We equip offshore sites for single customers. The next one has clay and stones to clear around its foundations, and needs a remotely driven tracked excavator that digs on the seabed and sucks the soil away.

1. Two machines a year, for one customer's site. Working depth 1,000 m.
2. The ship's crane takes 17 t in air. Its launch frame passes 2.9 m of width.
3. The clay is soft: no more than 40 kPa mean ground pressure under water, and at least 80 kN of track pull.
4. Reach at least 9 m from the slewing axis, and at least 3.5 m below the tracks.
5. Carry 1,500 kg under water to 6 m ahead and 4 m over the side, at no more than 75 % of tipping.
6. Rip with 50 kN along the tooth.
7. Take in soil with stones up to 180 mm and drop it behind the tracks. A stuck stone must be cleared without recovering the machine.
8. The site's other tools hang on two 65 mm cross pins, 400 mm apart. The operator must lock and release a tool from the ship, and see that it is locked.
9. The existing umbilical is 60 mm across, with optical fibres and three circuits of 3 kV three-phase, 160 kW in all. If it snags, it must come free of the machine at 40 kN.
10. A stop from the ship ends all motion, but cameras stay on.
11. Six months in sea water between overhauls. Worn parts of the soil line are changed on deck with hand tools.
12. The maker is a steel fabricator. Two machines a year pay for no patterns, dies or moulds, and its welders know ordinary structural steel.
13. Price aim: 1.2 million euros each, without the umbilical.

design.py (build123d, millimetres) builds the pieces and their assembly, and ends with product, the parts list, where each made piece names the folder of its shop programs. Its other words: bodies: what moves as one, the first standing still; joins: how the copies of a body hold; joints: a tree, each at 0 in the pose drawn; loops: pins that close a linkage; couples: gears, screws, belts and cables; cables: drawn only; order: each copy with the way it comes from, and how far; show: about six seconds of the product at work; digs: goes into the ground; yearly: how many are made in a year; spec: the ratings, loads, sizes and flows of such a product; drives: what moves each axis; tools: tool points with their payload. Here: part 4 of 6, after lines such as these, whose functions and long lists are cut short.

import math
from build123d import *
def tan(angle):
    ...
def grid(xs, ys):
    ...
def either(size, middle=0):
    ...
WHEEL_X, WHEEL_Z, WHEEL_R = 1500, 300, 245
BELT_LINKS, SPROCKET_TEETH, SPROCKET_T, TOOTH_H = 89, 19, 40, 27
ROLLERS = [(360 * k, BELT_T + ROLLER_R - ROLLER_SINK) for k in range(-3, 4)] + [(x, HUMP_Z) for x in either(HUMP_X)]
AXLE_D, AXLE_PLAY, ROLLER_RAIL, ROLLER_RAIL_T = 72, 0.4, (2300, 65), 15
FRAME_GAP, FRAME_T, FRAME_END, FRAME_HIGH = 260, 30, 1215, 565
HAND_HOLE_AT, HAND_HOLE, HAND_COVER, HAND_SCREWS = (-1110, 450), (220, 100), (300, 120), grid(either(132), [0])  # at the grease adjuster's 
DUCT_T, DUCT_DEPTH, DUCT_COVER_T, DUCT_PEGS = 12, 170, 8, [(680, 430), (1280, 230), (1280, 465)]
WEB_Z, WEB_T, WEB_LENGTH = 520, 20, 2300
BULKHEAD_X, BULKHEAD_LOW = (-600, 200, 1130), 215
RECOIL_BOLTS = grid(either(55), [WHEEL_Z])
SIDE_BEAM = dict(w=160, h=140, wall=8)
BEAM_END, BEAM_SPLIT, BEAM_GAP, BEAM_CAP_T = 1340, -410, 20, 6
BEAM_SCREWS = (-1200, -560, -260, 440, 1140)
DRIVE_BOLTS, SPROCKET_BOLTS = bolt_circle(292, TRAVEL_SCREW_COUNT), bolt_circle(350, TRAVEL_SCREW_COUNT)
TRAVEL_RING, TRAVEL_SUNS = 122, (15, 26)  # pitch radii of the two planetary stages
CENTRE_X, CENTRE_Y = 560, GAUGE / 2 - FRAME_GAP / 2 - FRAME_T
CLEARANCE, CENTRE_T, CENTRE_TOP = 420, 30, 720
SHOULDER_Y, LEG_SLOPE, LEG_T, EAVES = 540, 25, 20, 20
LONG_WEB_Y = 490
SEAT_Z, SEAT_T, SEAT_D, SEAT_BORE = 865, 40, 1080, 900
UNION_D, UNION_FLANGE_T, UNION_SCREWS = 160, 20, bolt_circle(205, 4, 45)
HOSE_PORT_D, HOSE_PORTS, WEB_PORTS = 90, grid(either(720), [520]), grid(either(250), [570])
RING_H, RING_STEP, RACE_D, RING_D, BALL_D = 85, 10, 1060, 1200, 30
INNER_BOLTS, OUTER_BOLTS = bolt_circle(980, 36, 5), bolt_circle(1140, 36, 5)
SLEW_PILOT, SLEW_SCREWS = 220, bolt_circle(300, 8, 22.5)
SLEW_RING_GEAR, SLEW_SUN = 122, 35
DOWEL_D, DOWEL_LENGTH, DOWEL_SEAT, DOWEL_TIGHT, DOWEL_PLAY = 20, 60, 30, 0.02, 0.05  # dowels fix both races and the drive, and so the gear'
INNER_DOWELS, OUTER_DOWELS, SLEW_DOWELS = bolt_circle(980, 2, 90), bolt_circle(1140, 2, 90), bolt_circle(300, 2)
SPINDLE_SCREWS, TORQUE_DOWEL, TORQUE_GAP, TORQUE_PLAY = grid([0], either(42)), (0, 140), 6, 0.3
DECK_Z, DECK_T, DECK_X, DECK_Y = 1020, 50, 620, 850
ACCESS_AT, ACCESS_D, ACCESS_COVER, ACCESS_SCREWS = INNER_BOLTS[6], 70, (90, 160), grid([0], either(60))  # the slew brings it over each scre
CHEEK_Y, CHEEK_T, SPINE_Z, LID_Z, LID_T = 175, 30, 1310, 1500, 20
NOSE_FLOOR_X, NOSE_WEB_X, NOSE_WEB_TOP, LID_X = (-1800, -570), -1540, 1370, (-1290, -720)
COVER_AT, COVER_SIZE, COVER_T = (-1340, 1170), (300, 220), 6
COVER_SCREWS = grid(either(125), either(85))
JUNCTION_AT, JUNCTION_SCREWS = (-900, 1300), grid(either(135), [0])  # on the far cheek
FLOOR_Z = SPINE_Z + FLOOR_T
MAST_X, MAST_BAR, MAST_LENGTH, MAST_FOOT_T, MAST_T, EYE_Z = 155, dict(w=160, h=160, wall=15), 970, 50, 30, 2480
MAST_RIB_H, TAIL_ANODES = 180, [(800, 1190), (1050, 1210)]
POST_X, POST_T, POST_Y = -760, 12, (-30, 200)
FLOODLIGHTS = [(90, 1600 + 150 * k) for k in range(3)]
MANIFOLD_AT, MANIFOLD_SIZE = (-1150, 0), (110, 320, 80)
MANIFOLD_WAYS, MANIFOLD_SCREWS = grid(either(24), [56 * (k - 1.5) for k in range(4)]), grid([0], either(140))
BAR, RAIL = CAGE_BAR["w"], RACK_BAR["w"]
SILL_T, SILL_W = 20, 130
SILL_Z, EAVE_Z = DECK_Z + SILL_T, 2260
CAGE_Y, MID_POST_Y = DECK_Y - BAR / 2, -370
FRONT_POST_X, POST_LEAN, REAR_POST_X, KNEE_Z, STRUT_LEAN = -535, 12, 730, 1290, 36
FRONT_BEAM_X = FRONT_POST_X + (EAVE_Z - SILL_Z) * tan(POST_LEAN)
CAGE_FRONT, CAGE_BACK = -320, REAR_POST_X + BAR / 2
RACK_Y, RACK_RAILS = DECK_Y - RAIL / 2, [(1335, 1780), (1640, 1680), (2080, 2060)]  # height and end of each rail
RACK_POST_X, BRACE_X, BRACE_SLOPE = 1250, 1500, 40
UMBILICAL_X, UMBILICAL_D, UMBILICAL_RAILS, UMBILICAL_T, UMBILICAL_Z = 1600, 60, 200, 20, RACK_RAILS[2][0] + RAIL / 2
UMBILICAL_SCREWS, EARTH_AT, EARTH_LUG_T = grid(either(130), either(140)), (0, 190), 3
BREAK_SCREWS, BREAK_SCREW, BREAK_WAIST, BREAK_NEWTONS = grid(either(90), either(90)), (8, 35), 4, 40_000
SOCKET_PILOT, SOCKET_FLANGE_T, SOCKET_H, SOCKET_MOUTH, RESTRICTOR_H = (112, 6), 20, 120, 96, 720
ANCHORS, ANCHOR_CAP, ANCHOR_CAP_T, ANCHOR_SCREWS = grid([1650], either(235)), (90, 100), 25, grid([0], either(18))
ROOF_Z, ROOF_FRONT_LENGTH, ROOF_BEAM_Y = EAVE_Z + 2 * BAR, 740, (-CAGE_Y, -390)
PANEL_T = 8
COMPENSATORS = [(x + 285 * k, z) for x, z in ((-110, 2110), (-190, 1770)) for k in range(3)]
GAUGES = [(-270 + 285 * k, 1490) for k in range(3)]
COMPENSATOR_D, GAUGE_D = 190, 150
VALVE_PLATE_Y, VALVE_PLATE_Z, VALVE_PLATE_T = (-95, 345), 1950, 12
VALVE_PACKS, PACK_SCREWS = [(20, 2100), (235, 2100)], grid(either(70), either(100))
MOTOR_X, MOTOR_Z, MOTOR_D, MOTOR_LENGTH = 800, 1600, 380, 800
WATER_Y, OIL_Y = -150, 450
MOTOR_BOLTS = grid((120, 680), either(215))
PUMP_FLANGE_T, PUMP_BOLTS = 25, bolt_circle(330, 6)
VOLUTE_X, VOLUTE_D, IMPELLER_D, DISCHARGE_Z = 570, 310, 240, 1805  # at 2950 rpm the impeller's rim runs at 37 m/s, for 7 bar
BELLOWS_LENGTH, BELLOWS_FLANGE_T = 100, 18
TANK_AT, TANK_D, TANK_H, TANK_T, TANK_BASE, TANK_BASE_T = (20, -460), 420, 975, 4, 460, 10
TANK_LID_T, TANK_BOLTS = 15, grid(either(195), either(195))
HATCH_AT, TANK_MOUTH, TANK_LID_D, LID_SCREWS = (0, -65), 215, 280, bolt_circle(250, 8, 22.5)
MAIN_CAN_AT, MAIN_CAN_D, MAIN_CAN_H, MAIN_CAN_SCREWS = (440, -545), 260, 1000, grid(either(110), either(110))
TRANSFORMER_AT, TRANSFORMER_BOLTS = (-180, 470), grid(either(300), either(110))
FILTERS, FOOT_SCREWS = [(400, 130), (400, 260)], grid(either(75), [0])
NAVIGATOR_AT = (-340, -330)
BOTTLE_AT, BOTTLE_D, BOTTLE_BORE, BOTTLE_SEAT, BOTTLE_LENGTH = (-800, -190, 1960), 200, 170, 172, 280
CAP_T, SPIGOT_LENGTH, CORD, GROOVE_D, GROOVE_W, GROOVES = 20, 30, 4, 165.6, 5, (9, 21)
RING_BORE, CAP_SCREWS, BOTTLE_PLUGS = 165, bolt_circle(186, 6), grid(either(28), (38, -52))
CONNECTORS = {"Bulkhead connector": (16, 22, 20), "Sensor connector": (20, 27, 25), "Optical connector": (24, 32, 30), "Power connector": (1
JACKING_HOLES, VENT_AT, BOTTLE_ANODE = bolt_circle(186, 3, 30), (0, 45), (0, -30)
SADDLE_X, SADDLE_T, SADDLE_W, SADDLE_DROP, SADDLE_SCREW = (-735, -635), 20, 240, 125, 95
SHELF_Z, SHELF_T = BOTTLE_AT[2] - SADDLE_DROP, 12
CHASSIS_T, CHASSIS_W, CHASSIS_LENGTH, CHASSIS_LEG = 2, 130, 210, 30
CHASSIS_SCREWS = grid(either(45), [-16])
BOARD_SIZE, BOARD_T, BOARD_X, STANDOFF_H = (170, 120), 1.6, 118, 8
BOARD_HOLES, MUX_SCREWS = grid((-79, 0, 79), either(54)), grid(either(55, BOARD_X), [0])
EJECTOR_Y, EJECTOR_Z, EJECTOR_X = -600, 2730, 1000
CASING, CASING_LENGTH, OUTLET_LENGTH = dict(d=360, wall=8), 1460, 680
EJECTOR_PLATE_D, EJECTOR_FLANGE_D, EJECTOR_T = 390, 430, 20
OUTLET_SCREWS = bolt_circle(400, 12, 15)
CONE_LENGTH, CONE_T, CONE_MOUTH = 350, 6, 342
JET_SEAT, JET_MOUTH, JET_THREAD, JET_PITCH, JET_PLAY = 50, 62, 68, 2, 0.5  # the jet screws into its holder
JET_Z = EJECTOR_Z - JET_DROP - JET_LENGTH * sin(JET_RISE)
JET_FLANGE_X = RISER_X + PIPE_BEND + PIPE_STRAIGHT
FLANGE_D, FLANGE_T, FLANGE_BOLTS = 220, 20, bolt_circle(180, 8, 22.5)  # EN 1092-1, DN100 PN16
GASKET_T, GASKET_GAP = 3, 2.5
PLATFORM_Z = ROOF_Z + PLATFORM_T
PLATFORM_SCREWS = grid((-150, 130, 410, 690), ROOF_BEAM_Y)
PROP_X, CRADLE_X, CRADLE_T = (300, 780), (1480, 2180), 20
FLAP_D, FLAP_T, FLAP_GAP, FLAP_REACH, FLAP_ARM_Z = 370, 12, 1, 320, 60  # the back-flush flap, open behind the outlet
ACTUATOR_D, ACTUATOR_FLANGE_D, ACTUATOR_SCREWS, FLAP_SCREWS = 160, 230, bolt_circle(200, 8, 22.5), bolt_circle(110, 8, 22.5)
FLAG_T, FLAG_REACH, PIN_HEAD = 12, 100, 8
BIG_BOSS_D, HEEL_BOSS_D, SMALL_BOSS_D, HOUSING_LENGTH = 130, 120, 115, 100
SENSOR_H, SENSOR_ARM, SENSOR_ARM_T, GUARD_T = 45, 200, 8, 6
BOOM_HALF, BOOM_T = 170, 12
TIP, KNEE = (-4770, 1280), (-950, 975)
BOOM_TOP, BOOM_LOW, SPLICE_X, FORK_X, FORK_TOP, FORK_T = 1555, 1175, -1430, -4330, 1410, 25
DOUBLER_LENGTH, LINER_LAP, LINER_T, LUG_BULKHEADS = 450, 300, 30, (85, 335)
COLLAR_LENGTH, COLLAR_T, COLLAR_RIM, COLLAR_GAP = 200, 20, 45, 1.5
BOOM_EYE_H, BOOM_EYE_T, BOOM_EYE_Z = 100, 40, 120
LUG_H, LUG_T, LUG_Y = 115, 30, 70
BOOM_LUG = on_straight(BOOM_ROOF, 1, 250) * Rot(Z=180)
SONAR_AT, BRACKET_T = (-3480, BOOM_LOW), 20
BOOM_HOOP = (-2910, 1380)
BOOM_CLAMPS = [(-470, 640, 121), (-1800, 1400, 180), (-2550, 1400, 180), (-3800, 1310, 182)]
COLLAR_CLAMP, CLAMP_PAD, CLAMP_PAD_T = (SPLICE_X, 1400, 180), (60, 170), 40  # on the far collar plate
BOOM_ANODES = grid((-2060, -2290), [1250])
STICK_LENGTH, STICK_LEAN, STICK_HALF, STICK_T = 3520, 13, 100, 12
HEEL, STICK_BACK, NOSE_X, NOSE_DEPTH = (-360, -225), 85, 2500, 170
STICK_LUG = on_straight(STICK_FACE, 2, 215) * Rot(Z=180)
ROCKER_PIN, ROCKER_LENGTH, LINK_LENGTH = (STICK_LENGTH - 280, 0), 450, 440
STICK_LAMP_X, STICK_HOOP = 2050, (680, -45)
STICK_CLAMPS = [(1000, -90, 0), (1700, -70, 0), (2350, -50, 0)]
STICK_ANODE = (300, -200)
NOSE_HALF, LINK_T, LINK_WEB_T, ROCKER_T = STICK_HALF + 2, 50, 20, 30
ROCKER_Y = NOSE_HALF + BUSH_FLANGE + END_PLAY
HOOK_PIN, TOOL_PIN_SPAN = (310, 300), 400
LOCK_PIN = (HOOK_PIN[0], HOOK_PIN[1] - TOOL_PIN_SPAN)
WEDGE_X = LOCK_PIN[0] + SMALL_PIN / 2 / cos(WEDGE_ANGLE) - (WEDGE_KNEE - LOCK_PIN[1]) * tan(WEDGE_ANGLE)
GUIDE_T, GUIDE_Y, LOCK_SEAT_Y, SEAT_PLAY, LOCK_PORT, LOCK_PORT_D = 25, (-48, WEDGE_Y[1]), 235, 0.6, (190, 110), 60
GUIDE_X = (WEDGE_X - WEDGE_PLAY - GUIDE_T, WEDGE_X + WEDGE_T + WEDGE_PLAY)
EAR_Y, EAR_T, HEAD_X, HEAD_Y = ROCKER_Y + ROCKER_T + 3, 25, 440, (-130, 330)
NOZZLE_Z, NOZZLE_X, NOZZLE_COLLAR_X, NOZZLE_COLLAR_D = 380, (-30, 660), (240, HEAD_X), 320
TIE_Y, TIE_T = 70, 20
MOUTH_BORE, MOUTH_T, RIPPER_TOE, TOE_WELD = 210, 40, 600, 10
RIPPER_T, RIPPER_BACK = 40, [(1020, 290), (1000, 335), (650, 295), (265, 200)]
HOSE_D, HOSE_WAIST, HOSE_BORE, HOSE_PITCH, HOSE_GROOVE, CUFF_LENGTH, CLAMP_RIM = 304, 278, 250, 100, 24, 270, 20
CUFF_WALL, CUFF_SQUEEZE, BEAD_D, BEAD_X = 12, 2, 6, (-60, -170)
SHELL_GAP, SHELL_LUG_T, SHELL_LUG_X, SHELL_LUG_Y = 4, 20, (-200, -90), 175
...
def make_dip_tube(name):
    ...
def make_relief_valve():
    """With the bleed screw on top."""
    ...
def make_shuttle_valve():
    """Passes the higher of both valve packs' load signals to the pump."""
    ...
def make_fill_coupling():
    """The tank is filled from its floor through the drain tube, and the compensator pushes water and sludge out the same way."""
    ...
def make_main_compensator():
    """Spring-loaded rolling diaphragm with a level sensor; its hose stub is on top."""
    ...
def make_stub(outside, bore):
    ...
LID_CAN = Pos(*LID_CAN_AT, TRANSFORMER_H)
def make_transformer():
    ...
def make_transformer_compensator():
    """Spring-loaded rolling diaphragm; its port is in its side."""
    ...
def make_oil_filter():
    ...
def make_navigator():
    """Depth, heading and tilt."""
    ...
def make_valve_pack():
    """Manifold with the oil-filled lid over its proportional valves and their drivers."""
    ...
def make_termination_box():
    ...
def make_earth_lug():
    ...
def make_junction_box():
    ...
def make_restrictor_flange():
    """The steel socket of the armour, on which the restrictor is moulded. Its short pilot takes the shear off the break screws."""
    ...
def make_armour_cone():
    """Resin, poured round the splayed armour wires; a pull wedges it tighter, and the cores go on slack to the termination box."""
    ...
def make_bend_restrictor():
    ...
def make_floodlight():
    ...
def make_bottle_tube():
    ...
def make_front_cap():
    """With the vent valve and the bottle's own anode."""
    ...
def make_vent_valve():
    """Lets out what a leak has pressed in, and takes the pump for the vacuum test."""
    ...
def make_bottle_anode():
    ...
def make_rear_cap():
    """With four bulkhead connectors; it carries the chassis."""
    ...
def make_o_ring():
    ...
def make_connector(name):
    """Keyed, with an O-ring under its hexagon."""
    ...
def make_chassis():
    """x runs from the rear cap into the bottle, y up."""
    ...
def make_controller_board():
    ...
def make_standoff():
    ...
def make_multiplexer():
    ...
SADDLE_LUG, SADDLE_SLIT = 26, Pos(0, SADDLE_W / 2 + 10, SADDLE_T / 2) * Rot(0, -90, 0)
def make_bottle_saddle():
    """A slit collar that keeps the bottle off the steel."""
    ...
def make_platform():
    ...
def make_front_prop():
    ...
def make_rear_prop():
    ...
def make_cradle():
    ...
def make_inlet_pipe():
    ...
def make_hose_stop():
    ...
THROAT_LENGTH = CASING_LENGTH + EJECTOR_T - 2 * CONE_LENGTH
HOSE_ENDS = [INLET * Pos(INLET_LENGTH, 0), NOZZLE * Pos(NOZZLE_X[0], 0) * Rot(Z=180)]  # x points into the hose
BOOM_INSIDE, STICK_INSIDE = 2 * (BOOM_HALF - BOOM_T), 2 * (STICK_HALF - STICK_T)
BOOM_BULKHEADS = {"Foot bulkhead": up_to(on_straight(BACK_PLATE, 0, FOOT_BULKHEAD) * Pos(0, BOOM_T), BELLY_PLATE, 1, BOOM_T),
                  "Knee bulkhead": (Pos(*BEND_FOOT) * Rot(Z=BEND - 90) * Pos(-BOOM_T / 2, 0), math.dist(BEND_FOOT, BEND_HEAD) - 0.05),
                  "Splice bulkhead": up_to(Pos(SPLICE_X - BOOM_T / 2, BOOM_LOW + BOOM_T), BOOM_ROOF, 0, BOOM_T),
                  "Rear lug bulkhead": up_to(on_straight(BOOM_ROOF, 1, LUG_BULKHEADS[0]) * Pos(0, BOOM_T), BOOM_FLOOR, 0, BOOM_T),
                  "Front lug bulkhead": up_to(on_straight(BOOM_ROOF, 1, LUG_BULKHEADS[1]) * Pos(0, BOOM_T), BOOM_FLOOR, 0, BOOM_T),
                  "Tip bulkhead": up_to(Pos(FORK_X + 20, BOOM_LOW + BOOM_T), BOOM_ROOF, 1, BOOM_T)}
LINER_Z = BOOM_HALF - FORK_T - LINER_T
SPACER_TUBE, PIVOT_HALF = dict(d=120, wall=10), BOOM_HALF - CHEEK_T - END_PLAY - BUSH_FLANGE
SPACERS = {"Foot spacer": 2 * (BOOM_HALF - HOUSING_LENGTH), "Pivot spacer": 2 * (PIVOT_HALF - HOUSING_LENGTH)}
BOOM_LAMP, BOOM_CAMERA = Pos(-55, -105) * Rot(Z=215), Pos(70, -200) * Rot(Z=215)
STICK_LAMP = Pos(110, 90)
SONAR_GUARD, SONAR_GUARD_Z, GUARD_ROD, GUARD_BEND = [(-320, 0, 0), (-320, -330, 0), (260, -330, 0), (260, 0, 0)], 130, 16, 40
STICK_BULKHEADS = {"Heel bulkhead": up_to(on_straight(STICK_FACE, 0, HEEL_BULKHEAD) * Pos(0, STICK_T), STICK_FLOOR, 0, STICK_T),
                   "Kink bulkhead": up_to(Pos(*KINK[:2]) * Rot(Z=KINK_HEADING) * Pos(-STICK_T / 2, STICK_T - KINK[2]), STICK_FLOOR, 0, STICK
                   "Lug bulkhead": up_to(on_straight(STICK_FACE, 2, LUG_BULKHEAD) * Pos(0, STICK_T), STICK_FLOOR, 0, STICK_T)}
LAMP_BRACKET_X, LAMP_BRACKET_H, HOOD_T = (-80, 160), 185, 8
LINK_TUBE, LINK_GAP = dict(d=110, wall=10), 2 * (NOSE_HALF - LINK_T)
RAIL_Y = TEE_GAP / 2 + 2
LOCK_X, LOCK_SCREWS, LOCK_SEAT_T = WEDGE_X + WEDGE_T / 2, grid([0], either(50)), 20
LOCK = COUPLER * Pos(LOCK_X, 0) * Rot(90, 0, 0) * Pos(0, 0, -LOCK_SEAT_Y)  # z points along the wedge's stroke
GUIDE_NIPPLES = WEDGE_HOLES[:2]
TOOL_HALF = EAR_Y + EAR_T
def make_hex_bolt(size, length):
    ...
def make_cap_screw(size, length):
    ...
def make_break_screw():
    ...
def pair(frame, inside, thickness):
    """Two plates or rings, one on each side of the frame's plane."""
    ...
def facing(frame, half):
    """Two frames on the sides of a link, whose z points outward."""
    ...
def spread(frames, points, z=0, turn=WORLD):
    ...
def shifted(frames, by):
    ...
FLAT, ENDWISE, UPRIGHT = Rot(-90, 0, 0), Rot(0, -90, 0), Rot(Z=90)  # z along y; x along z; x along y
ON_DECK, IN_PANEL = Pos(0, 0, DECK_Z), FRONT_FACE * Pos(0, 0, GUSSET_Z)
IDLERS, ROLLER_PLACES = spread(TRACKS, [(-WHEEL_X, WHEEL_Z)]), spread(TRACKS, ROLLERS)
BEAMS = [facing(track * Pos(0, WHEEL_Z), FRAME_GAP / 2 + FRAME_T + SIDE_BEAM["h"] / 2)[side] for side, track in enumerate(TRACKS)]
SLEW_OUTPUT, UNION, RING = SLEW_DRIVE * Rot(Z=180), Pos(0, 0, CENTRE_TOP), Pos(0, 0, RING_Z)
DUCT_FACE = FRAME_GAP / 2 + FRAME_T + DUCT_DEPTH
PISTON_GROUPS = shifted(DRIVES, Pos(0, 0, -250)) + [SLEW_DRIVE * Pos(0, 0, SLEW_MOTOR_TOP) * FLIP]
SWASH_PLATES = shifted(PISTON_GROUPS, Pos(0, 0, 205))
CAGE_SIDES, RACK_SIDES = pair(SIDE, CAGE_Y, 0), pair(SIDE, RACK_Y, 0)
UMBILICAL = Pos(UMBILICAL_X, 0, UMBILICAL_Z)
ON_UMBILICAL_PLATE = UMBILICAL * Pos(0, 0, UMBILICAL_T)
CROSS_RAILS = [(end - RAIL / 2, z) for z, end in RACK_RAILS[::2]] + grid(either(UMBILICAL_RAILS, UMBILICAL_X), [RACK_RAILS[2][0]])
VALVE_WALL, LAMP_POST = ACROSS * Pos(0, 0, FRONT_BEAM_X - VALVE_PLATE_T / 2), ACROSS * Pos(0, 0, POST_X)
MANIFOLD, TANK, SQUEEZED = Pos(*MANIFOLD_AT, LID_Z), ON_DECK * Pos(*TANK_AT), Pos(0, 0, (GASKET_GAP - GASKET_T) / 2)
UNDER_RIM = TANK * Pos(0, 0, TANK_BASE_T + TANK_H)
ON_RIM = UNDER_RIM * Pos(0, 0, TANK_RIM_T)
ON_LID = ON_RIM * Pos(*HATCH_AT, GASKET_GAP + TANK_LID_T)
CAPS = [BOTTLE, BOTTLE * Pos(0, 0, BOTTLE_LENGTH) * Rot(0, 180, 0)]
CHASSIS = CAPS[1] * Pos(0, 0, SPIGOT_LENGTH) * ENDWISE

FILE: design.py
SADDLES = [ACROSS * Pos(*BOTTLE_AT[1:], x) for x in SADDLE_X]
JET_JOINT, PUMP_JOINT = ACROSS * Pos(EJECTOR_Y, JET_Z, JET_FLANGE_X) * FLIP, Pos(VOLUTE_X, WATER_Y, DISCHARGE_Z)
CASING_END = EJECTOR * Pos(0, 0, EJECTOR_T + CASING_LENGTH)
OUTLET = CASING_END * Pos(0, 0, EJECTOR_T + GASKET_GAP)
FLAP_HINGE = Pos(OUTLET.position.X + EJECTOR_T + OUTLET_LENGTH + FLAP_GAP + FLAP_T, EJECTOR_Y + FLAP_REACH, EJECTOR_Z)
FLAP = FLAP_HINGE * Rot(Z=180)
SPLICE, SONAR_BRACKET = BOOM * Pos(SPLICE_X, (BOOM_TOP + BOOM_LOW) / 2), BOOM * Pos(*SONAR_AT)
ON_COLLAR = facing(BOOM * Pos(*COLLAR_CLAMP[:2]) * Rot(Z=COLLAR_CLAMP[2]), BOOM_HALF + COLLAR_T)[1]
LAMP_BRACKET = STICK * Pos(STICK_LAMP_X, STICK_BACK)
PADS = [BOOM * Pos(*BOOM_HOOP, BOOM_HALF), STICK * Pos(*STICK_HOOP, STICK_HALF) * Rot(Z=180)]
NOSE_PINS, LINK_EYES = spread([STICK], [ROCKER_PIN, (STICK_LENGTH, 0)]), spread([LINK], [(0, 0), (LINK_LENGTH, 0)])
BUSH_PLACES = {"Big bush": shifted(facing(BOOM, BOOM_HALF) + facing(STICK, PIVOT_HALF), FLIP),
               **{name: [side * FLIP for eye in eyes for side in facing(eye, NOSE_HALF)] for name, eyes in (("Nose bush", NOSE_PINS), ("Small bush", LINK_EYES))}}
WEDGE_GUIDE = COUPLER * Pos(GUIDE_X[1], 0) * ACROSS
TOOL_LOCK_PIN = COUPLER * Pos(*LOCK_PIN) * UPRIGHT * FLIP
SENSOR_SEATS = [facing(pin, half)[1] for pin, half, _, _ in SENSORS]
SENSOR_ARMS = [facing(arm, half)[1] for _, half, arm, _ in SENSORS]
PEGS = [facing(arm * Pos(SENSOR_ARM, 0), side)[1] for _, _, arm, side in SENSORS]

PLACES = {
    "Seabed": [WORLD],
    "Track plate": [plate for track in TRACKS for plate in pair(track, FRAME_GAP / 2, FRAME_T)],
    "Roller rail": [rail for track in TRACKS for rail in pair(track * Pos(0, ROLLERS[0][1]), FRAME_GAP / 2 - ROLLER_RAIL_T, ROLLER_RAIL_T)],
    "Track web": shifted(TRACKS, Pos(0, WEB_Z) * FLAT),
    "Track bulkhead": spread(TRACKS, grid(BULKHEAD_X, [0]), turn=TO_REAR),
    "Motor plate": [pair(track * Pos(WHEEL_X, WHEEL_Z), FRAME_GAP / 2, FRAME_T)[1 - side] for side, track in enumerate(TRACKS)],

    "Adjuster cover": [cover for track in TRACKS for cover in facing(track * Pos(*HAND_HOLE_AT), FRAME_GAP / 2 + FRAME_T)],
    "Motor duct": [pair(track, DUCT_FACE - DUCT_DEPTH, DUCT_DEPTH)[1 - side] for side, track in enumerate(TRACKS)],
    "Duct peg": [facing(track * Pos(*peg), DUCT_FACE - DUCT_DEPTH)[1 - side] for side, track in enumerate(TRACKS) for peg in DUCT_PEGS],
    "Duct cover": [pair(track, DUCT_FACE, DUCT_COVER_T)[1 - side] for side, track in enumerate(TRACKS)],
    "Belly plate": [Pos(0, 0, CLEARANCE)],
    "Front web": [ACROSS * Pos(0, 0, -CENTRE_X)],
    "Rear web": [ACROSS * Pos(0, 0, CENTRE_X - CENTRE_T)],
    "Long web": pair(SIDE, LONG_WEB_Y, CENTRE_T),
    "Centre top": [Pos(0, 0, CENTRE_TOP - CENTRE_T)],
    "Leg plate": [Rot(Z=turn) * Pos(0, SHOULDER_Y, CENTRE_TOP - CENTRE_T) * Rot(-LEG_SLOPE, 0, 0) for turn in (180, 0)],
    "Pedestal half": [UNION * Rot(Z=turn) for turn in (180, 0)],
    "Ring seat": [Pos(0, 0, SEAT_Z - SEAT_T)],
    "Front side beam": shifted(BEAMS, Pos(SIDE_BEAMS["front"][0], 0)),
    "Rear side beam": shifted(BEAMS, Pos(SIDE_BEAMS["rear"][0], 0)),
    "Beam cap": spread(BEAMS, [(x, 0) for start, end in SIDE_BEAMS.values() for x in (start - BEAM_CAP_T, end)], turn=TO_REAR),
    "Sprocket": shifted(DRIVES, Pos(0, 0, -SPROCKET_T / 2)),
    "Track": TRACKS,
    "Roller axle": ROLLER_PLACES,
    "Roller shell": ROLLER_PLACES,
    "Idler wheel": IDLERS,
    "Idler yoke": IDLERS,
    "Grease adjuster": IDLERS,
    "Recoil spring": IDLERS,
    "Travel spindle": DRIVES,
    "Travel end block": PISTON_GROUPS[:2],
    "Travel valve plate": PISTON_GROUPS[:2],
    "Travel swash plate": SWASH_PLATES[:2],
    "Travel rotor": DRIVES,
    "Travel carrier": DRIVES,
    "Fast travel planet": spread(DRIVES, planet_places(TRAVEL_RING, TRAVEL_SUNS[0]), 143),
    "Slow travel planet": spread(DRIVES, planet_places(TRAVEL_RING, TRAVEL_SUNS[1]), 62),
    "Travel hub": DRIVES,
    "Travel cover": DRIVES,
    "Hub bearing": [drive * Pos(0, 0, z) for drive in DRIVES for z in (-60, 20)],
    "Face seal": shifted(DRIVES, Pos(0, 0, -100)),
    "Slew inner race": [RING],
    "Slew outer race": [RING],
    "Slew balls": [RING],
    "Inner bed": [Pos(0, 0, SEAT_Z)],
    "Outer bed": [RING * Pos(0, 0, RING_STEP + RING_H)],
    "Dowel": spread([WORLD], INNER_DOWELS, SEAT_Z - DOWEL_SEAT) + spread([ON_DECK], OUTER_DOWELS, -DECK_T - DOWEL_SEAT) + spread([ON_DECK], DRIVE_DOWELS + [TORQUE_DOWEL], -DOWEL_SEAT),
    "Slew gear case": [SLEW_DRIVE],
    "Slew motor case": [SLEW_DRIVE],
    "Slew valve plate": PISTON_GROUPS[2:],
    "Slew swash plate": SWASH_PLATES[2:],
    "Slew rotor": [SLEW_OUTPUT],
    "Slew carrier": [SLEW_OUTPUT],
    "Slew pinion": [SLEW_OUTPUT],
    "Fast slew planet": spread([SLEW_OUTPUT], planet_places(SLEW_RING_GEAR, SLEW_SUN), 226),
    "Slow slew planet": spread([SLEW_OUTPUT], planet_places(SLEW_RING_GEAR, SLEW_SUN), 136),
    "Union body": [UNION],
    "Union spindle": [UNION],
    "Web grommet": spread([ACROSS], HOSE_PORTS, CENTRE_X) + shifted(facing(SIDE * Pos(*WEB_PORTS[1]), LONG_WEB_Y), FLIP),
    "Anode": spread([ACROSS], CROSS_ANODES, CENTRE_X) + spread([ON_DECK], DECK_ANODES) + [side for place in TAIL_ANODES for side in facing(SIDE * Pos(*place), CHEEK_HALF)]
             + [facing(BOOM * Pos(*place), BOOM_HALF)[1] for place in BOOM_ANODES] + [facing(STICK * Pos(*STICK_ANODE), STICK_HALF)[1]],

    "Deck": [Pos(0, 0, DECK_Z - DECK_T)],
    "Access cover": [ON_DECK * Pos(*ACCESS_AT)],
    "Cheek": pair(SIDE, CHEEK_Y, CHEEK_T),
    "Cheek cover": facing(SIDE * Pos(*COVER_AT), CHEEK_HALF),
    "Nose floor": [ON_DECK],
    "Nose web": [ACROSS * Pos(0, 0, NOSE_WEB_X)],
    "Nose lid": [Pos(0, 0, LID_Z - LID_T)],
    "Pin boss": [boss for pin, half in BIG_FORKS for boss in pair(pin, half - CHEEK_T, CHEEK_T)],
    "Tail beam": pair(SIDE, CHEEK_Y, CHEEK_T),
    "Machinery floor": [Pos(0, 0, SPINE_Z)],
    "Mast rib": [ACROSS * Pos(0, 0, x - MAST_T / 2) for x in either((MAST_BAR["w"] - MAST_BAR["wall"]) / 2, MAST_X)],
    "Mast foot": [Pos(MAST_X, 0, SPINE_Z)],
    "Lifting mast": [SIDE * Pos(MAST_X, SPINE_Z + MAST_FOOT_T) * UPRIGHT],
    "Mast cap": [Pos(MAST_X, 0, MAST_TOP)],
    "Lifting eye": [SIDE * Pos(MAST_X, 0, -MAST_T / 2)],
    "Anchor post": [SIDE * Pos(x, FLOOR_Z, -y) * UPRIGHT for x, y in ANCHORS],
    "Anchor cap": spread([WORLD], ANCHORS, UMBILICAL_Z - ANCHOR_CAP_T),
    "Lamp post": [LAMP_POST],
    "Bottle shelf": [Pos(0, 0, SHELF_Z - SHELF_T)],
    "Torque plate": [ON_DECK * Pos(0, 0, TORQUE_GAP)],
    "Manifold": [MANIFOLD],
    "Hose adapter": spread([MANIFOLD * Pos(0, 0, MANIFOLD_SIZE[2]), MANIFOLD * FLIP], MANIFOLD_WAYS) + spread([ON_RIM], TANK_PORTS),

    "Near sill": [ON_DECK],
    "Far sill": [ON_DECK],
    "Front post": [SIDE * Pos(FRONT_POST_X, SILL_Z, -y) * Rot(Z=90 - POST_LEAN) for y in (-CAGE_Y, CAGE_Y, MID_POST_Y)],
    "Rear strut": shifted(CAGE_SIDES, Pos(REAR_POST_X - (KNEE_Z - SILL_Z) * tan(STRUT_LEAN), SILL_Z) * Rot(Z=90 - STRUT_LEAN)),
    "Rear post": shifted(CAGE_SIDES, Pos(REAR_POST_X, KNEE_Z) * UPRIGHT),
    "Eave beam": shifted(CAGE_SIDES, Pos(CAGE_FRONT, EAVE_Z + BAR / 2)),
    "Cross beam": [ACROSS * Pos(BAY[0], EAVE_Z + BAR / 2, x) for x in (FRONT_BEAM_X, REAR_POST_X)],
    "Roof beam": [SIDE * Pos(FRONT_BEAM_X + BAR / 2, ROOF_Z - BAR / 2, -y) for y in ROOF_BEAM_Y],
    "Roof front": [ACROSS * Pos(-DECK_Y, ROOF_Z - BAR / 2, FRONT_BEAM_X)],
    "Low rail": shifted(RACK_SIDES, Pos(CAGE_BACK, RACK_RAILS[0][0])),
    "Middle rail": shifted(RACK_SIDES, Pos(CAGE_BACK, RACK_RAILS[1][0])),
    "Top rail": shifted(RACK_SIDES, Pos(CAGE_BACK, RACK_RAILS[2][0])),
    "Low rack post": shifted(RACK_SIDES, Pos(RACK_POST_X, RACK_RAILS[0][0] + RAIL / 2) * UPRIGHT),
    "High rack post": shifted(RACK_SIDES, Pos(RACK_POST_X, RACK_RAILS[1][0] + RAIL / 2) * UPRIGHT),
    "Rack brace": shifted(RACK_SIDES, Pos(BRACE_X, RACK_RAILS[1][0] + RAIL / 2) * Rot(Z=BRACE_SLOPE)),
    "Cross rail": [ACROSS * Pos(RAIL / 2 - RACK_Y, z, x) for x, z in CROSS_RAILS],
    "Umbilical plate": [UMBILICAL],
    "Valve bracket": [VALVE_WALL],
    "Header": [IN_PANEL],
    "Head gusset": [IN_PANEL],
    "Foot gusset": [IN_PANEL],
    "Front panel": [IN_PANEL * Pos(0, 0, GUSSET_T)],
    "Side panel": [SIDE_PANEL * Pos(0, 0, -PANEL_T)],
    "Compensator": spread([SIDE_PANEL], COMPENSATORS),
    "Pressure gauge": spread([SIDE_PANEL], GAUGES),

    "Water motor case": MOTORS[:1],
    "Water motor rotor": MOTORS[:1],
    "Motor case": MOTORS[1:],
    "Motor rotor": MOTORS[1:],
    "Water pump": MOTORS[:1],
    "Impeller": MOTORS[:1],
    "Oil pump": MOTORS[1:],
    "Oil pump rotor": MOTORS[1:],
    "Shuttle valve": [MOTORS[1] * SENSE_AT * UPRIGHT],
    "Tank base": [TANK],
    "Tank shell": [TANK * Pos(0, 0, TANK_BASE_T)],
    "Tank rim": [UNDER_RIM],
    "Tank gasket": [ON_RIM * Pos(*HATCH_AT) * SQUEEZED],
    "Tank lid": [ON_LID * Pos(0, 0, -TANK_LID_T)],
    **{name: [ON_RIM * Pos(*place)] for name, (place, _, _) in TANK_STUBS.items()},
    "Compensator stub": [ON_LID * Pos(*LID_STUB[0])],
    **{name: [UNDER_RIM * Pos(*place) * Rot(Z=mouth + 90) * TO_REAR] for name, (place, *_, mouth) in DIP_TUBES.items()},
    "Relief valve": [ON_LID * Pos(*RELIEF_AT)],
    "Fill coupling": [ON_RIM * Pos(*FILL_AT)],
    "Main compensator": [ON_DECK * Pos(*MAIN_CAN_AT)],
    "Transformer": [ON_DECK * Pos(*TRANSFORMER_AT)],
    "Transformer compensator": [ON_DECK * Pos(*TRANSFORMER_AT) * LID_CAN],
    "Oil filter": spread([WORLD], FILTERS, FLOOR_Z),
    "Navigator": [ON_DECK * Pos(*NAVIGATOR_AT)],
    "Valve pack": spread([VALVE_WALL], VALVE_PACKS, VALVE_PLATE_T),
    "Junction box": facing(SIDE * Pos(*JUNCTION_AT), CHEEK_HALF)[1:],
    "Termination box": [UMBILICAL],
    "Restrictor flange": [ON_UMBILICAL_PLATE],
    "Bend restrictor": [ON_UMBILICAL_PLATE],
    "Armour cone": [ON_UMBILICAL_PLATE],
    "Break screw": spread([ON_UMBILICAL_PLATE], BREAK_SCREWS, SOCKET_FLANGE_T),
    "Earth lug": [ON_UMBILICAL_PLATE * Pos(*EARTH_AT)],
    "Floodlight": spread([LAMP_POST], FLOODLIGHTS),

    "Bottle tube": [BOTTLE],
    "Front cap": CAPS[:1],
    "Rear cap": CAPS[1:],
    "O-ring": [cap * Pos(0, 0, z) for cap in CAPS for z in GROOVES],
    **{name: spread(CAPS[1:], [place], -CAP_T, FLIP) for name, place in zip(CONNECTORS, BOTTLE_PLUGS)},
    "Vent valve": spread(CAPS[:1], [VENT_AT], -CAP_T, FLIP),
    "Bottle anode": spread(CAPS[:1], [BOTTLE_ANODE], -CAP_T, FLIP),
    "Chassis": [CHASSIS],
    "Standoff": spread([CHASSIS * FLAT * Pos(BOARD_X, 0)], BOARD_HOLES, -CHASSIS_T),
    "Controller board": [CHASSIS * FLAT * Pos(BOARD_X, 0, STANDOFF_H - CHASSIS_T)],
    "Multiplexer": [CHASSIS * FLAT * Pos(BOARD_X, 0, -CHASSIS_T)],
    "Bottle saddle": SADDLES,

    "Platform": [Pos(0, 0, ROOF_Z)],
    "Front prop": [EJECTOR * Pos(0, 0, PROP_X[0] - EJECTOR_X)],
    "Rear prop": [EJECTOR * Pos(0, 0, PROP_X[1] - EJECTOR_X)],
    "Cradle": [EJECTOR * Pos(0, 0, x - EJECTOR_X) for x in CRADLE_X],
    "Inlet pipe": [INLET],
    "Hose stop": [HOSE_ENDS[0] * ACROSS * Pos(0, 0, -CUFF_LENGTH - EJECTOR_T)],
    "Hose rest": HOSE_ENDS[:1],
    "Head plate": [EJECTOR],
    "Jet holder": [JET],
    "Jet": [JET * Pos(0, 0, JET_SEAT)],
    "Jet pipe": [SIDE * Pos(JET_FLANGE_X, JET_Z, -EJECTOR_Y)],
    "Jet flange": [JET_JOINT * Pos(0, 0, -FLANGE_T)],
    "Flange gasket": [JET_JOINT * SQUEEZED],
    "Expansion joint": [PUMP_JOINT],
    "Pipe flange": [PUMP_JOINT * Pos(0, 0, BELLOWS_LENGTH), JET_JOINT * Pos(0, 0, GASKET_GAP)],
    "Drive pipe": [WORLD],
    "Casing": [SIDE * Pos(EJECTOR_X + EJECTOR_T, EJECTOR_Z, -EJECTOR_Y)],
    "Casing ring": [EJECTOR * Pos(0, 0, CRADLE_X[1] - EJECTOR_T - EJECTOR_X)],
    "Venturi cone": [OUTLET * Pos(0, 0, -CONE_LENGTH - THROAT_LENGTH) * FLIP, OUTLET * Pos(0, 0, -CONE_LENGTH)],
    "Throat": [OUTLET * Pos(0, 0, -CONE_LENGTH - THROAT_LENGTH) * ENDWISE],
    "Casing flange": [CASING_END],
    "Outlet gasket": [CASING_END * Pos(0, 0, EJECTOR_T) * SQUEEZED],
    "Outlet flange": [OUTLET],
    "Outlet pipe": [OUTLET * Pos(0, 0, EJECTOR_T) * ENDWISE],
    "Flap bracket": [FLAP_HINGE * Pos(0, 0, -EJECTOR_T / 2)],
    "Flap actuator": [FLAP_HINGE],
    "Flap shaft": [FLAP],
    "Flap arm": [FLAP * Pos(0, 0, FLAP_ARM_Z)],
    "Flush flap": [FLAP * Pos(-FLAP_T, -FLAP_REACH) * ACROSS],
    "Suction hose": [WORLD],
    "Hose bead": spread(HOSE_ENDS, grid(BEAD_X, [0]), turn=ACROSS),
    "Hose clamp": facing(HOSE_ENDS[0], 0) + facing(HOSE_ENDS[1] * FLAT, 0),

    "Boom lower side": pair(BOOM, BOOM_INSIDE / 2, BOOM_T),
    "Boom upper side": pair(BOOM, BOOM_INSIDE / 2, BOOM_T),
    "Boom fork": pair(BOOM * Pos(*TIP), BOOM_HALF - FORK_T, FORK_T),
    "Boom back": [BOOM * Pos(0, 0, -BOOM_INSIDE / 2)],
    "Boom belly": [BOOM * Pos(0, 0, -BOOM_INSIDE / 2)],
    "Boom roof": [BOOM * Pos(0, 0, -BOOM_INSIDE / 2)],
    "Boom floor": [BOOM * Pos(0, BOOM_LOW, BOOM_INSIDE / 2) * FLAT],
    **{name: [BOOM * frame * ACROSS] for name, (frame, _) in BOOM_BULKHEADS.items()},
    "Fork doubler": pair(BOOM, BOOM_INSIDE / 2 - BOOM_T, BOOM_T),
    "Knee doubler": pair(BOOM, BOOM_INSIDE / 2 - BOOM_T, BOOM_T),
    "Fork liner": pair(BOOM, LINER_Z, LINER_T),
    "Bush housing": pair(BOOM, BOOM_HALF - HOUSING_LENGTH, HOUSING_LENGTH) + pair(STICK, PIVOT_HALF - HOUSING_LENGTH, HOUSING_LENGTH),
    "Foot spacer": [BOOM * Pos(0, 0, -SPACERS["Foot spacer"] / 2) * ENDWISE],
    "Collar rib": [rib * Rot(Z=turn) for turn in (180, 0) for rib in pair(SPLICE * TO_REAR, COLLAR_LENGTH / 2, COLLAR_T)],
    "Boom eye": [BOOM * Pos(SPLICE_X, BOOM_TOP, BOOM_EYE_Z)],
    "Collar plate": pair(SPLICE, BOOM_HALF, COLLAR_T),
    "Clamp pad": [ON_COLLAR],
    "Ram lug": pair(BOOM * BOOM_LUG, LUG_Y, LUG_T) + pair(STICK * STICK_LUG, LUG_Y, LUG_T),
    "Sonar bracket": [SONAR_BRACKET * Pos(0, 0, -BRACKET_T / 2)],
    "Sonar guard": [SONAR_BRACKET * Pos(0, 0, SONAR_GUARD_Z)],
    "Lamp": [facing(SONAR_BRACKET * BOOM_LAMP, BRACKET_T / 2)[0], facing(LAMP_BRACKET * STICK_LAMP, BRACKET_T / 2)[0]],
    "Camera": [facing(SONAR_BRACKET * BOOM_CAMERA, BRACKET_T / 2)[0], facing(LAMP_BRACKET * STICK_LAMP, BRACKET_T / 2)[1]],
    "Sonar": [facing(SONAR_BRACKET * BOOM_CAMERA, BRACKET_T / 2)[1]],

    "Stick side": pair(STICK, STICK_INSIDE / 2, STICK_T),
    "Nose side": pair(STICK, STICK_INSIDE / 2, STICK_T),
    "Stick face": [STICK * Pos(0, 0, -STICK_INSIDE / 2)],
    "Stick back": [STICK * Pos(0, 0, -STICK_INSIDE / 2)],
    "Nose back": [STICK * Pos(0, 0, -STICK_INSIDE / 2)],
    "Nose face": [STICK * Pos(0, 0, -STICK_INSIDE / 2)],
    **{name: [STICK * frame * ACROSS] for name, (frame, _) in STICK_BULKHEADS.items()},
    "Pivot spacer": [STICK * Pos(0, 0, -SPACERS["Pivot spacer"] / 2) * ENDWISE],
    "Heel boss": pair(STICK * Pos(*HEEL), LUG_Y, LUG_T),
    "Nose housing": [housing for pin in NOSE_PINS for housing in pair(pin, 0, NOSE_HALF)],
    "Lamp bracket": [LAMP_BRACKET * Pos(0, 0, -BRACKET_T / 2)],
    "Lamp hood": [LAMP_BRACKET * Pos(LAMP_BRACKET_X[0] - HOOD_T, 0) * ACROSS],

    "Rocker": pair(ROCKER, ROCKER_Y, ROCKER_T),
    "Link bar": pair(LINK, NOSE_HALF - LINK_T, LINK_T),
    "Link spacer": [LINK_EYES[1] * Pos(0, 0, -LINK_GAP / 2) * ENDWISE],
    "Link web": [LINK * Pos(0, -LINK_WEB_T / 2) * FLAT],
    "Coupler plate": pair(COUPLER, ROCKER_Y, ROCKER_T),
    "Wedge guide": [WEDGE_GUIDE],
    "Wedge rail": [rail * ACROSS for rail in pair(COUPLER * Pos(GUIDE_X[0], 0), RAIL_Y, ROCKER_Y - RAIL_Y)],
    "Lock seat": [LOCK * Pos(0, 0, -LOCK_SEAT_T)],
    "Wedge": [COUPLER * Pos(WEDGE_X, 0) * ACROSS],
    "Coupler grommet": facing(COUPLER * Pos(*LOCK_PORT), ROCKER_HALF)[1:],
    "Lock barrel": [LOCK],
    "Lock rod": [LOCK],
    "Tool ear": pair(COUPLER, EAR_Y, EAR_T),
    "Tool pin": [COUPLER * Pos(*HOOK_PIN, -TOOL_HALF)],
    "Lock pin": [TOOL_LOCK_PIN * Pos(0, 0, -TOOL_HALF)],

    "Tool head": [COUPLER * Pos(HEAD_X, 0) * ACROSS],
    "Nozzle pipe": [NOZZLE * Pos(NOZZLE_X[0], 0)],
    "Nozzle collar": [NOZZLE * Pos(x, 0) * ACROSS for x in NOZZLE_COLLAR_X],
    "Collar tie": pair(COUPLER * Rot(90, 0, 0), TIE_Y, TIE_T),
    "Mouth ring": [NOZZLE * Pos(x - MOUTH_T, 0) * ACROSS for x in (NOZZLE_X[1], RIPPER_TOE + TOE_WELD)],
    "Bell mouth": [NOZZLE * Pos(NOZZLE_X[1], 0) * ACROSS],
    "Ripper shank": [NOZZLE * Pos(0, 0, -RIPPER_T / 2)],
    "Ripper tooth": [NOZZLE * Pos(0, 0, -RIPPER_T / 2)],

    "Cheek pin": shifted(CHEEK_PINS, Pos(0, 0, -CHEEK_HALF)),
    "Boom pin": shifted(BOOM_PINS, Pos(0, 0, -BOOM_HALF)),
    "Ram pin": shifted(RAM_PINS, Pos(0, 0, -STICK_HALF)),
    "Link pin": shifted(LINK_PINS[:1] + LINK_PINS[2:], Pos(0, 0, -ROCKER_HALF)),
    "Rod pin": [LINK_PINS[1] * Pos(0, 0, -ROCKER_HALF) * UPRIGHT],
    "Grease nipple": [pin * Pos(0, 0, half + FLAG_T + PIN_HEAD) for pin, half in BIG_FORKS + SMALL_FORKS] + spread([WEDGE_GUIDE], GUIDE_NIPPLES, GUIDE_T),
    "Big flag": [pin * Pos(0, 0, half) for pin, half in BIG_FORKS + RAM_FORKS],
    "Small flag": [pin * Pos(0, 0, half) for pin, half in SMALL_FORKS + [(TOOL_LOCK_PIN, TOOL_HALF)]],
    "Pin cap": facing(LINK_PINS[1], ROCKER_HALF)[1:],
    **BUSH_PLACES,
    "Big seal": shifted(BUSH_PLACES["Big bush"], FLIP),
    "Small seal": shifted(BUSH_PLACES["Nose bush"] + BUSH_PLACES["Small bush"], FLIP),
    "Boom barrel": [BARREL["boom"]],
    "Boom rod": [BARREL["boom"] * Pos(RAM_LENGTH["boom"], 0)],
    "Stick barrel": [BARREL["stick"]],
    "Stick rod": [BARREL["stick"] * Pos(RAM_LENGTH["stick"], 0)],
    "Tool barrel": [BARREL["tool"]],
    "Tool rod": [BARREL["tool"] * Pos(RAM_LENGTH["tool"], 0)],
    "Sensor body": SENSOR_SEATS,
    "Sensor arm": SENSOR_ARMS,
    "Sensor guard": shifted(SENSOR_SEATS, Rot(90, 0, 0)),
    "Boom peg": PEGS[:1],
    "Nose peg": PEGS[1:2],
    "Heel peg": PEGS[2:],
    "Peg screw": [foot * Pos(0, 0, length) for foot, length in zip(PEGS, PEG_LENGTH)],
    "Hoop pad": PADS,
    "Hoop": shifted(PADS, Pos(0, 0, PAD_T + HOOP_TUBE["d"] / 2) * ACROSS),
    "Line clamp": [facing(link * Pos(x, y) * Rot(Z=angle), half)[1] for link, half, clamps in ((BOOM, BOOM_HALF, BOOM_CLAMPS), (STICK, STICK_HALF, STICK_CLAMPS)) for x, y, angle in clamps]
                  + [ON_COLLAR * Pos(0, 0, CLAMP_PAD_T)],
}

# Screws, stainless but for those on the flanges of the travel drives: standard, thread, length and where each head bears
HEX, CAP = "ISO4017", "ISO4762"
SCREWS = {
    "Roller bolt": (HEX, 20, 60, [side for roller in ROLLER_PLACES for side in facing(roller, FRAME_GAP / 2 + FRAME_T)]),
    "Recoil bolt": (HEX, 16, 45, spread(shifted(TRACKS, Pos(BULKHEAD_X[0], 0) * TO_REAR), RECOIL_BOLTS, WEB_T)),
    "Drive screw": (CAP, 16, 55, spread(DRIVES, DRIVE_BOLTS, -FRAME_GAP / 2 - FRAME_T, FLIP)),
    "Duct screw": (CAP, 12, 25, shifted(PLACES["Duct peg"], Pos(0, 0, DUCT_DEPTH + DUCT_COVER_T))),
    "Adjuster screw": (CAP, 10, 20, spread(PLACES["Adjuster cover"], HAND_SCREWS, COVER_T)),
    "Sprocket screw": (CAP, 16, 60, spread(DRIVES, SPROCKET_BOLTS, SPROCKET_T / 2)),
    "Beam screw": (CAP, 16, 35, spread(BEAMS, grid(BEAM_SCREWS, [0]), SIDE_BEAM["wall"] - SIDE_BEAM["h"] / 2)),
    "Union screw": (CAP, 12, 45, spread([UNION], UNION_SCREWS, UNION_FLANGE[0], FLIP)),
    "Inner race screw": (CAP, 16, 100, spread([RING], INNER_BOLTS, RING_H - 20)),
    "Outer race bolt": (HEX, 16, 120, spread([RING], OUTER_BOLTS, RING_STEP, FLIP)),
    "Slew drive screw": (CAP, 16, 60, spread([SLEW_DRIVE], SLEW_SCREWS, 30)),
    "Torque screw": (CAP, 12, 30, spread(PLACES["Torque plate"], SPINDLE_SCREWS, TORQUE_T)),
    "Anode screw": (CAP, 12, 30, shifted(PLACES["Anode"], Pos(0, 0, 14))),
    "Cover screw": (CAP, 10, 20, spread(PLACES["Cheek cover"], COVER_SCREWS, COVER_T)),
    "Access screw": (CAP, 10, 20, spread(PLACES["Access cover"], ACCESS_SCREWS, COVER_T)),
    "Junction screw": (CAP, 10, 20, spread(PLACES["Junction box"], JUNCTION_SCREWS, 6)),
    "Manifold screw": (CAP, 12, 100, spread([MANIFOLD], MANIFOLD_SCREWS, MANIFOLD_SIZE[2])),
    "Cage bolt": (HEX, 20, 50, spread([ON_DECK], CAGE_BOLTS, SILL_T)),
    "Panel screw": (CAP, 8, 16, spread(PLACES["Front panel"], HEADER_SCREWS + GUSSET_SCREWS, PANEL_T) + spread(PLACES["Side panel"], SIDE_PANEL_SCREWS, 0, FLIP)),
    "Fitting screw": (CAP, 8, 20, spread(PLACES["Compensator"], fitting_screws(COMPENSATOR_D), 10) + spread(PLACES["Pressure gauge"], fitting_screws(GAUGE_D), 10)),
    "Pump bolt": (HEX, 16, 50, spread(shifted(MOTORS, ACROSS), PUMP_BOLTS, -PUMP_FLANGE_T, FLIP)),
    "Motor screw": (CAP, 20, 50, spread(MOTORS, MOTOR_BOLTS, FLOOR_Z - MOTOR_Z + 25)),
    "Tank bolt": (HEX, 16, 40, spread([TANK], TANK_BOLTS, TANK_BASE_T)),
    "Lid screw": (CAP, 8, 30, spread([ON_LID], LID_SCREWS)),
    "Transformer screw": (CAP, 16, 40, spread(PLACES["Transformer"], TRANSFORMER_BOLTS, 15)),
    "Foot screw": (CAP, 12, 30, spread(PLACES["Oil filter"] + PLACES["Navigator"], FOOT_SCREWS, 12) + spread(PLACES["Main compensator"] + PLACES["Transformer compensator"], MAIN_CAN_SCREWS, 12)),
    "Pack screw": (CAP, 12, 30, spread(PLACES["Valve pack"], PACK_SCREWS, -VALVE_PLATE_T, FLIP)),
    "Umbilical screw": (CAP, 16, 40, spread([ON_UMBILICAL_PLATE], UMBILICAL_SCREWS) + spread(PLACES["Anchor cap"], ANCHOR_SCREWS, ANCHOR_CAP_T + UMBILICAL_T)),
    "Earth screw": (CAP, 10, 16, shifted(PLACES["Earth lug"], Pos(0, 0, EARTH_LUG_T))),
    "Floodlight screw": (CAP, 8, 25, spread(PLACES["Floodlight"], FOOT_SCREWS, POST_T)),
    "Cap screw": (CAP, 6, 35, spread(CAPS, CAP_SCREWS, -CAP_T, FLIP)),
    "Bottle anode screw": (CAP, 6, 20, shifted(PLACES["Bottle anode"], Pos(0, 0, 8))),
    "Chassis screw": (CAP, 5, 12, spread(CAPS[1:], CHASSIS_SCREWS, SPIGOT_LENGTH + CHASSIS_T)),
    "Board screw": (CAP, 3, 8, spread(PLACES["Controller board"], BOARD_HOLES, BOARD_T)),
    "Multiplexer screw": (CAP, 3, 8, spread([CHASSIS * FLAT], MUX_SCREWS)),
    "Saddle screw": (CAP, 8, 30, spread(PLACES["Bottle shelf"], SHELF_SCREWS, 0, FLIP)),
    "Pinch screw": (CAP, 8, 50, shifted(SADDLES, SADDLE_SLIT * Pos(0, 0, SADDLE_LUG))),
    "Platform screw": (CAP, 10, 30, spread([WORLD], PLATFORM_SCREWS, PLATFORM_Z)),
    "Bellows bolt": (HEX, 16, 35, spread([PUMP_JOINT], FLANGE_BOLTS, BELLOWS_FLANGE_T)),
    "Flange bolt": (HEX, 16, 40, spread(PLACES["Pipe flange"], FLANGE_BOLTS, FLANGE_T)),
    "Outlet screw": (CAP, 12, 40, spread(PLACES["Outlet flange"], OUTLET_SCREWS, EJECTOR_T)),
    "Flap screw": (CAP, 12, 35, spread([FLAP_HINGE], ACTUATOR_SCREWS, EJECTOR_T / 2 + 15)),
    "Flap arm screw": (CAP, 16, 40, spread(PLACES["Flap arm"], FLAP_SCREWS, EJECTOR_T)),
    "Shell screw": (CAP, 12, 40, spread(PLACES["Hose clamp"], grid(SHELL_LUG_X, [SHELL_LUG_Y]), SHELL_GAP / 2 + SHELL_LUG_T)),
    "Flag bolt": (HEX, 12, 25, spread(PLACES["Big flag"] + PLACES["Small flag"] + PLACES["Pin cap"], [(FLAG_REACH, 0)], FLAG_T)),
    "Pin end bolt": (HEX, 16, 35, shifted(PLACES["Pin cap"], Pos(0, 0, FLAG_T))),
    "Pin plug": (HEX, 16, 20, [facing(pin, ROCKER_HALF)[1] for pin in LINK_PINS[2:]]),  # shuts the grease way
    "Guard screw": (CAP, 12, 20, spread(SENSOR_SEATS, [(FLAG_REACH, 0)], GUARD_T)),
    "Unit screw": (CAP, 8, 16, spread(PLACES["Lamp"] + PLACES["Camera"] + PLACES["Sonar"], UNIT_SCREWS, UNIT_FOOT_T)),
    "Pad screw": (CAP, 12, 40, spread(PADS, PAD_SCREWS, PAD_T)),
    "Clamp screw": (CAP, 10, 30, shifted(PLACES["Line clamp"], Pos(0, 0, 20))),
    "Lock screw": (CAP, 12, 35, spread(PLACES["Lock seat"], LOCK_SCREWS, 0, FLIP)),
}
PLACES.update({name: places for name, (*_, places) in SCREWS.items()})


def placed(name, piece):
    return [SITE * place * piece for place in PLACES[name]]


def screws(name):
    standard, size, length, _ = SCREWS[name]
    return placed(name, make_hex_bolt(size, length) if standard == HEX else make_cap_screw(size, length))


if __name__ == "__main__":
    assembly = Compound(children=[
        *placed("Seabed", make_seabed()),  # Seabed
        *placed("Track plate", make_track_plate()),  # Track plate
        *placed("Roller rail", make_roller_rail()),  # Roller rail
        *placed("Track web", make_track_web()),  # Track web
        *placed("Track bulkhead", make_track_bulkhead()),  # Track bulkhead
        *placed("Motor plate", make_motor_plate()),  # Motor plate
        *placed("Adjuster cover", make_adjuster_cover()),  # Adjuster cover
        *placed("Motor duct", make_motor_duct()),  # Motor duct
        *placed("Duct peg", make_duct_peg()),  # Duct peg
        *placed("Duct cover", make_duct_cover()),  # Duct cover
        *placed("Belly plate", make_belly_plate()),  # Belly plate
        *placed("Front web", make_front_web()),  # Front web
        *placed("Rear web", make_rear_web()),  # Rear web
        *placed("Long web", make_long_web()),  # Long web
        *placed("Centre top", make_centre_top()),  # Centre top
        *placed("Leg plate", make_leg_plate()),  # Leg plate
        *placed("Pedestal half", make_pedestal_half()),  # Pedestal half
        *placed("Ring seat", make_ring_seat()),  # Ring seat
        *placed("Front side beam", make_front_side_beam()),  # Front side beam
        *placed("Rear side beam", make_rear_side_beam()),  # Rear side beam
        *placed("Beam cap", make_beam_cap()),  # Beam cap
        *placed("Sprocket", make_sprocket()),  # Sprocket
        *placed("Track", make_track()),  # Track
        *placed("Roller axle", make_roller_axle()),  # Roller axle
        *placed("Roller shell", make_roller_shell()),  # Roller shell
        *placed("Idler wheel", make_idler_wheel()),  # Idler wheel
        *placed("Idler yoke", make_idler_yoke()),  # Idler yoke
        *placed("Grease adjuster", make_grease_adjuster()),  # Grease adjuster
        *placed("Recoil spring", make_recoil_spring()),  # Recoil spring
        *placed("Travel spindle", make_travel_spindle()),  # Travel spindle
        *placed("Travel end block", make_travel_end_block()),  # Travel end block
        *placed("Travel valve plate", make_valve_plate()),  # Travel valve plate
        *placed("Travel swash plate", make_swash_plate()),  # Travel swash plate
        *placed("Travel rotor", make_travel_rotor()),  # Travel rotor
        *placed("Travel carrier", make_travel_carrier()),  # Travel carrier
        *placed("Fast travel planet", make_planet(TRAVEL_RING, TRAVEL_SUNS[0], 40)),  # Fast travel planet
        *placed("Slow travel planet", make_planet(TRAVEL_RING, TRAVEL_SUNS[1], 62)),  # Slow travel planet
        *placed("Travel hub", make_travel_hub()),  # Travel hub
        *placed("Travel cover", make_travel_cover()),  # Travel cover
        *placed("Hub bearing", make_hub_bearing()),  # Hub bearing
        *placed("Face seal", make_face_seal()),  # Face seal
        *placed("Slew inner race", make_slew_inner_race()),  # Slew inner race
        *placed("Slew outer race", make_slew_outer_race()),  # Slew outer race
        *placed("Slew balls", make_slew_balls()),  # Slew balls
        *placed("Inner bed", make_ring_bed(RACE_D - 2, SEAT_BORE + 30, INNER_BOLTS, INNER_DOWELS)),  # Inner bed
        *placed("Outer bed", make_ring_bed(RING_D, RACE_D + 2, OUTER_BOLTS, OUTER_DOWELS)),  # Outer bed
        *placed("Dowel", make_dowel()),  # Dowel
        *placed("Slew gear case", make_slew_gear_case()),  # Slew gear case
        *placed("Slew motor case", make_slew_motor_case()),  # Slew motor case
        *placed("Slew valve plate", make_valve_plate()),  # Slew valve plate
        *placed("Slew swash plate", make_swash_plate()),  # Slew swash plate
        *placed("Slew rotor", make_slew_rotor()),  # Slew rotor
        *placed("Slew carrier", make_slew_carrier()),  # Slew carrier
        *placed("Slew pinion", make_slew_pinion()),  # Slew pinion
        *placed("Fast slew planet", make_planet(SLEW_RING_GEAR, SLEW_SUN, 48)),  # Fast slew planet
        *placed("Slow slew planet", make_planet(SLEW_RING_GEAR, SLEW_SUN, 62)),  # Slow slew planet
        *placed("Union body", make_union_body()),  # Union body
        *placed("Union spindle", make_union_spindle()),  # Union spindle
        *placed("Web grommet", make_grommet(HOSE_PORT_D)),  # Web grommet
        *placed("Anode", make_anode()),  # Anode
        *placed("Deck", make_deck()),  # Deck
        *placed("Access cover", make_access_cover()),  # Access cover
        *placed("Cheek", make_cheek()),  # Cheek
        *placed("Cheek cover", make_cheek_cover()),  # Cheek cover
        *placed("Nose floor", make_nose_floor()),  # Nose floor
        *placed("Nose web", make_nose_web()),  # Nose web
        *placed("Nose lid", make_nose_lid()),  # Nose lid
        *placed("Pin boss", make_pin_boss()),  # Pin boss
        *placed("Tail beam", make_tail_beam()),  # Tail beam
        *placed("Machinery floor", make_machinery_floor()),  # Machinery floor
        *placed("Mast rib", make_mast_rib()),  # Mast rib
        *placed("Mast foot", make_mast_foot()),  # Mast foot
        *placed("Lifting mast", make_lifting_mast()),  # Lifting mast
        *placed("Mast cap", make_mast_cap()),  # Mast cap
        *placed("Lifting eye", make_lifting_eye()),  # Lifting eye
        *placed("Anchor post", make_anchor_post()),  # Anchor post
        *placed("Anchor cap", make_anchor_cap()),  # Anchor cap
        *placed("Lamp post", make_lamp_post()),  # Lamp post
        *placed("Bottle shelf", make_bottle_shelf()),  # Bottle shelf
        *placed("Torque plate", make_torque_plate()),  # Torque plate
        *placed("Manifold", make_manifold()),  # Manifold
        *placed("Hose adapter", make_hose_adapter()),  # Hose adapter
        *placed("Near sill", make_near_sill()),  # Near sill
        *placed("Far sill", make_far_sill()),  # Far sill
        *placed("Front post", make_front_post()),  # Front post
        *placed("Rear strut", make_rear_strut()),  # Rear strut
        *placed("Rear post", make_rear_post()),  # Rear post
        *placed("Eave beam", make_eave_beam()),  # Eave beam
        *placed("Cross beam", make_cross_beam()),  # Cross beam
        *placed("Roof beam", make_roof_beam()),  # Roof beam
        *placed("Roof front", make_roof_front()),  # Roof front
        *placed("Low rail", make_low_rail()),  # Low rail
        *placed("Middle rail", make_middle_rail()),  # Middle rail
        *placed("Top rail", make_top_rail()),  # Top rail
        *placed("Low rack post", make_low_rack_post()),  # Low rack post
        *placed("High rack post", make_high_rack_post()),  # High rack post
        *placed("Rack brace", make_rack_brace()),  # Rack brace
        *placed("Cross rail", make_cross_rail()),  # Cross rail
        *placed("Umbilical plate", make_umbilical_plate()),  # Umbilical plate
        *placed("Valve bracket", make_valve_bracket()),  # Valve bracket
        *placed("Header", make_header()),  # Header
        *placed("Head gusset", make_head_gusset()),  # Head gusset
        *placed("Foot gusset", make_foot_gusset()),  # Foot gusset
        *placed("Front panel", make_front_panel()),  # Front panel
        *placed("Side panel", make_side_panel()),  # Side panel
        *placed("Compensator", make_compensator()),  # Compensator
        *placed("Pressure gauge", make_pressure_gauge()),  # Pressure gauge
        *placed("Water motor case", make_motor_case()),  # Water motor case
        *placed("Water motor rotor", make_motor_rotor()),  # Water motor rotor
        *placed("Motor case", make_motor_case()),  # Motor case
        *placed("Motor rotor", make_motor_rotor()),  # Motor rotor
        *placed("Water pump", make_water_pump()),  # Water pump
        *placed("Impeller", make_impeller()),  # Impeller
        *placed("Oil pump", make_oil_pump()),  # Oil pump
        *placed("Oil pump rotor", make_oil_pump_rotor()),  # Oil pump rotor
        *placed("Shuttle valve", make_shuttle_valve()),  # Shuttle valve
        *placed("Tank base", make_tank_base()),  # Tank base
        *placed("Tank shell", make_tank_shell()),  # Tank shell
        *placed("Tank rim", make_tank_rim()),  # Tank rim
        *placed("Tank gasket", make_tank_gasket()),  # Tank gasket
        *placed("Tank lid", make_tank_lid()),  # Tank lid
        *placed("Suction stub", make_stub(*TANK_STUBS["Suction stub"][1:])),  # Suction stub
        *placed("Return stub", make_stub(*TANK_STUBS["Return stub"][1:])),  # Return stub
        *placed("Compensator stub", make_stub(*LID_STUB[1:])),  # Compensator stub
        *placed("Suction tube", make_dip_tube("Suction tube")),  # Suction tube
        *placed("Return tube", make_dip_tube("Return tube")),  # Return tube

        *placed("Drain tube", make_dip_tube("Drain tube")),  # Drain tube
        *placed("Relief valve", make_relief_valve()),  # Relief valve
        *placed("Fill coupling", make_fill_coupling()),  # Fill coupling
        *placed("Main compensator", make_main_compensator()),  # Main compensator
        *placed("Transformer", make_transformer()),  # Transformer
        *placed("Transformer compensator", make_transformer_compensator()),  # Transformer compensator
        *placed("Oil filter", make_oil_filter()),  # Oil filter
        *placed("Navigator", make_navigator()),  # Navigator
        *placed("Valve pack", make_valve_pack()),  # Valve pack
        *placed("Junction box", make_junction_box()),  # Junction box
        *placed("Termination box", make_termination_box()),  # Termination box
        *placed("Restrictor flange", make_restrictor_flange()),  # Restrictor flange
        *placed("Bend restrictor", make_bend_restrictor()),  # Bend restrictor
        *placed("Armour cone", make_armour_cone()),  # Armour cone
        *placed("Break screw", make_break_screw()),  # Break screw
        *placed("Earth lug", make_earth_lug()),  # Earth lug
        *placed("Floodlight", make_floodlight()),  # Floodlight
        *placed("Bottle tube", make_bottle_tube()),  # Bottle tube
        *placed("Front cap", make_front_cap()),  # Front cap
        *placed("Rear cap", make_rear_cap()),  # Rear cap
        *placed("O-ring", make_o_ring()),  # O-ring
        *placed("Bulkhead connector", make_connector("Bulkhead connector")),  # Bulkhead connector
        *placed("Sensor connector", make_connector("Sensor connector")),  # Sensor connector
        *placed("Optical connector", make_connector("Optical connector")),  # Optical connector
        *placed("Power connector", make_connector("Power connector")),  # Power connector
        *placed("Vent valve", make_vent_valve()),  # Vent valve
        *placed("Bottle anode", make_bottle_anode()),  # Bottle anode
        *placed("Chassis", make_chassis()),  # Chassis
        *placed("Standoff", make_standoff()),  # Standoff
        *placed("Controller board", make_controller_board()),  # Controller board
        *placed("Multiplexer", make_multiplexer()),  # Multiplexer
        *placed("Bottle saddle", make_bottle_saddle()),  # Bottle saddle
        *placed("Platform", make_platform()),  # Platform
        *placed("Front prop", make_front_prop()),  # Front prop
        *placed("Rear prop", make_rear_prop()),  # Rear prop
        *placed("Cradle", make_cradle()),  # Cradle
        *placed("Inlet pipe", make_inlet_pipe()),  # Inlet pipe
        *placed("Hose stop", make_hose_stop()),  # Hose stop
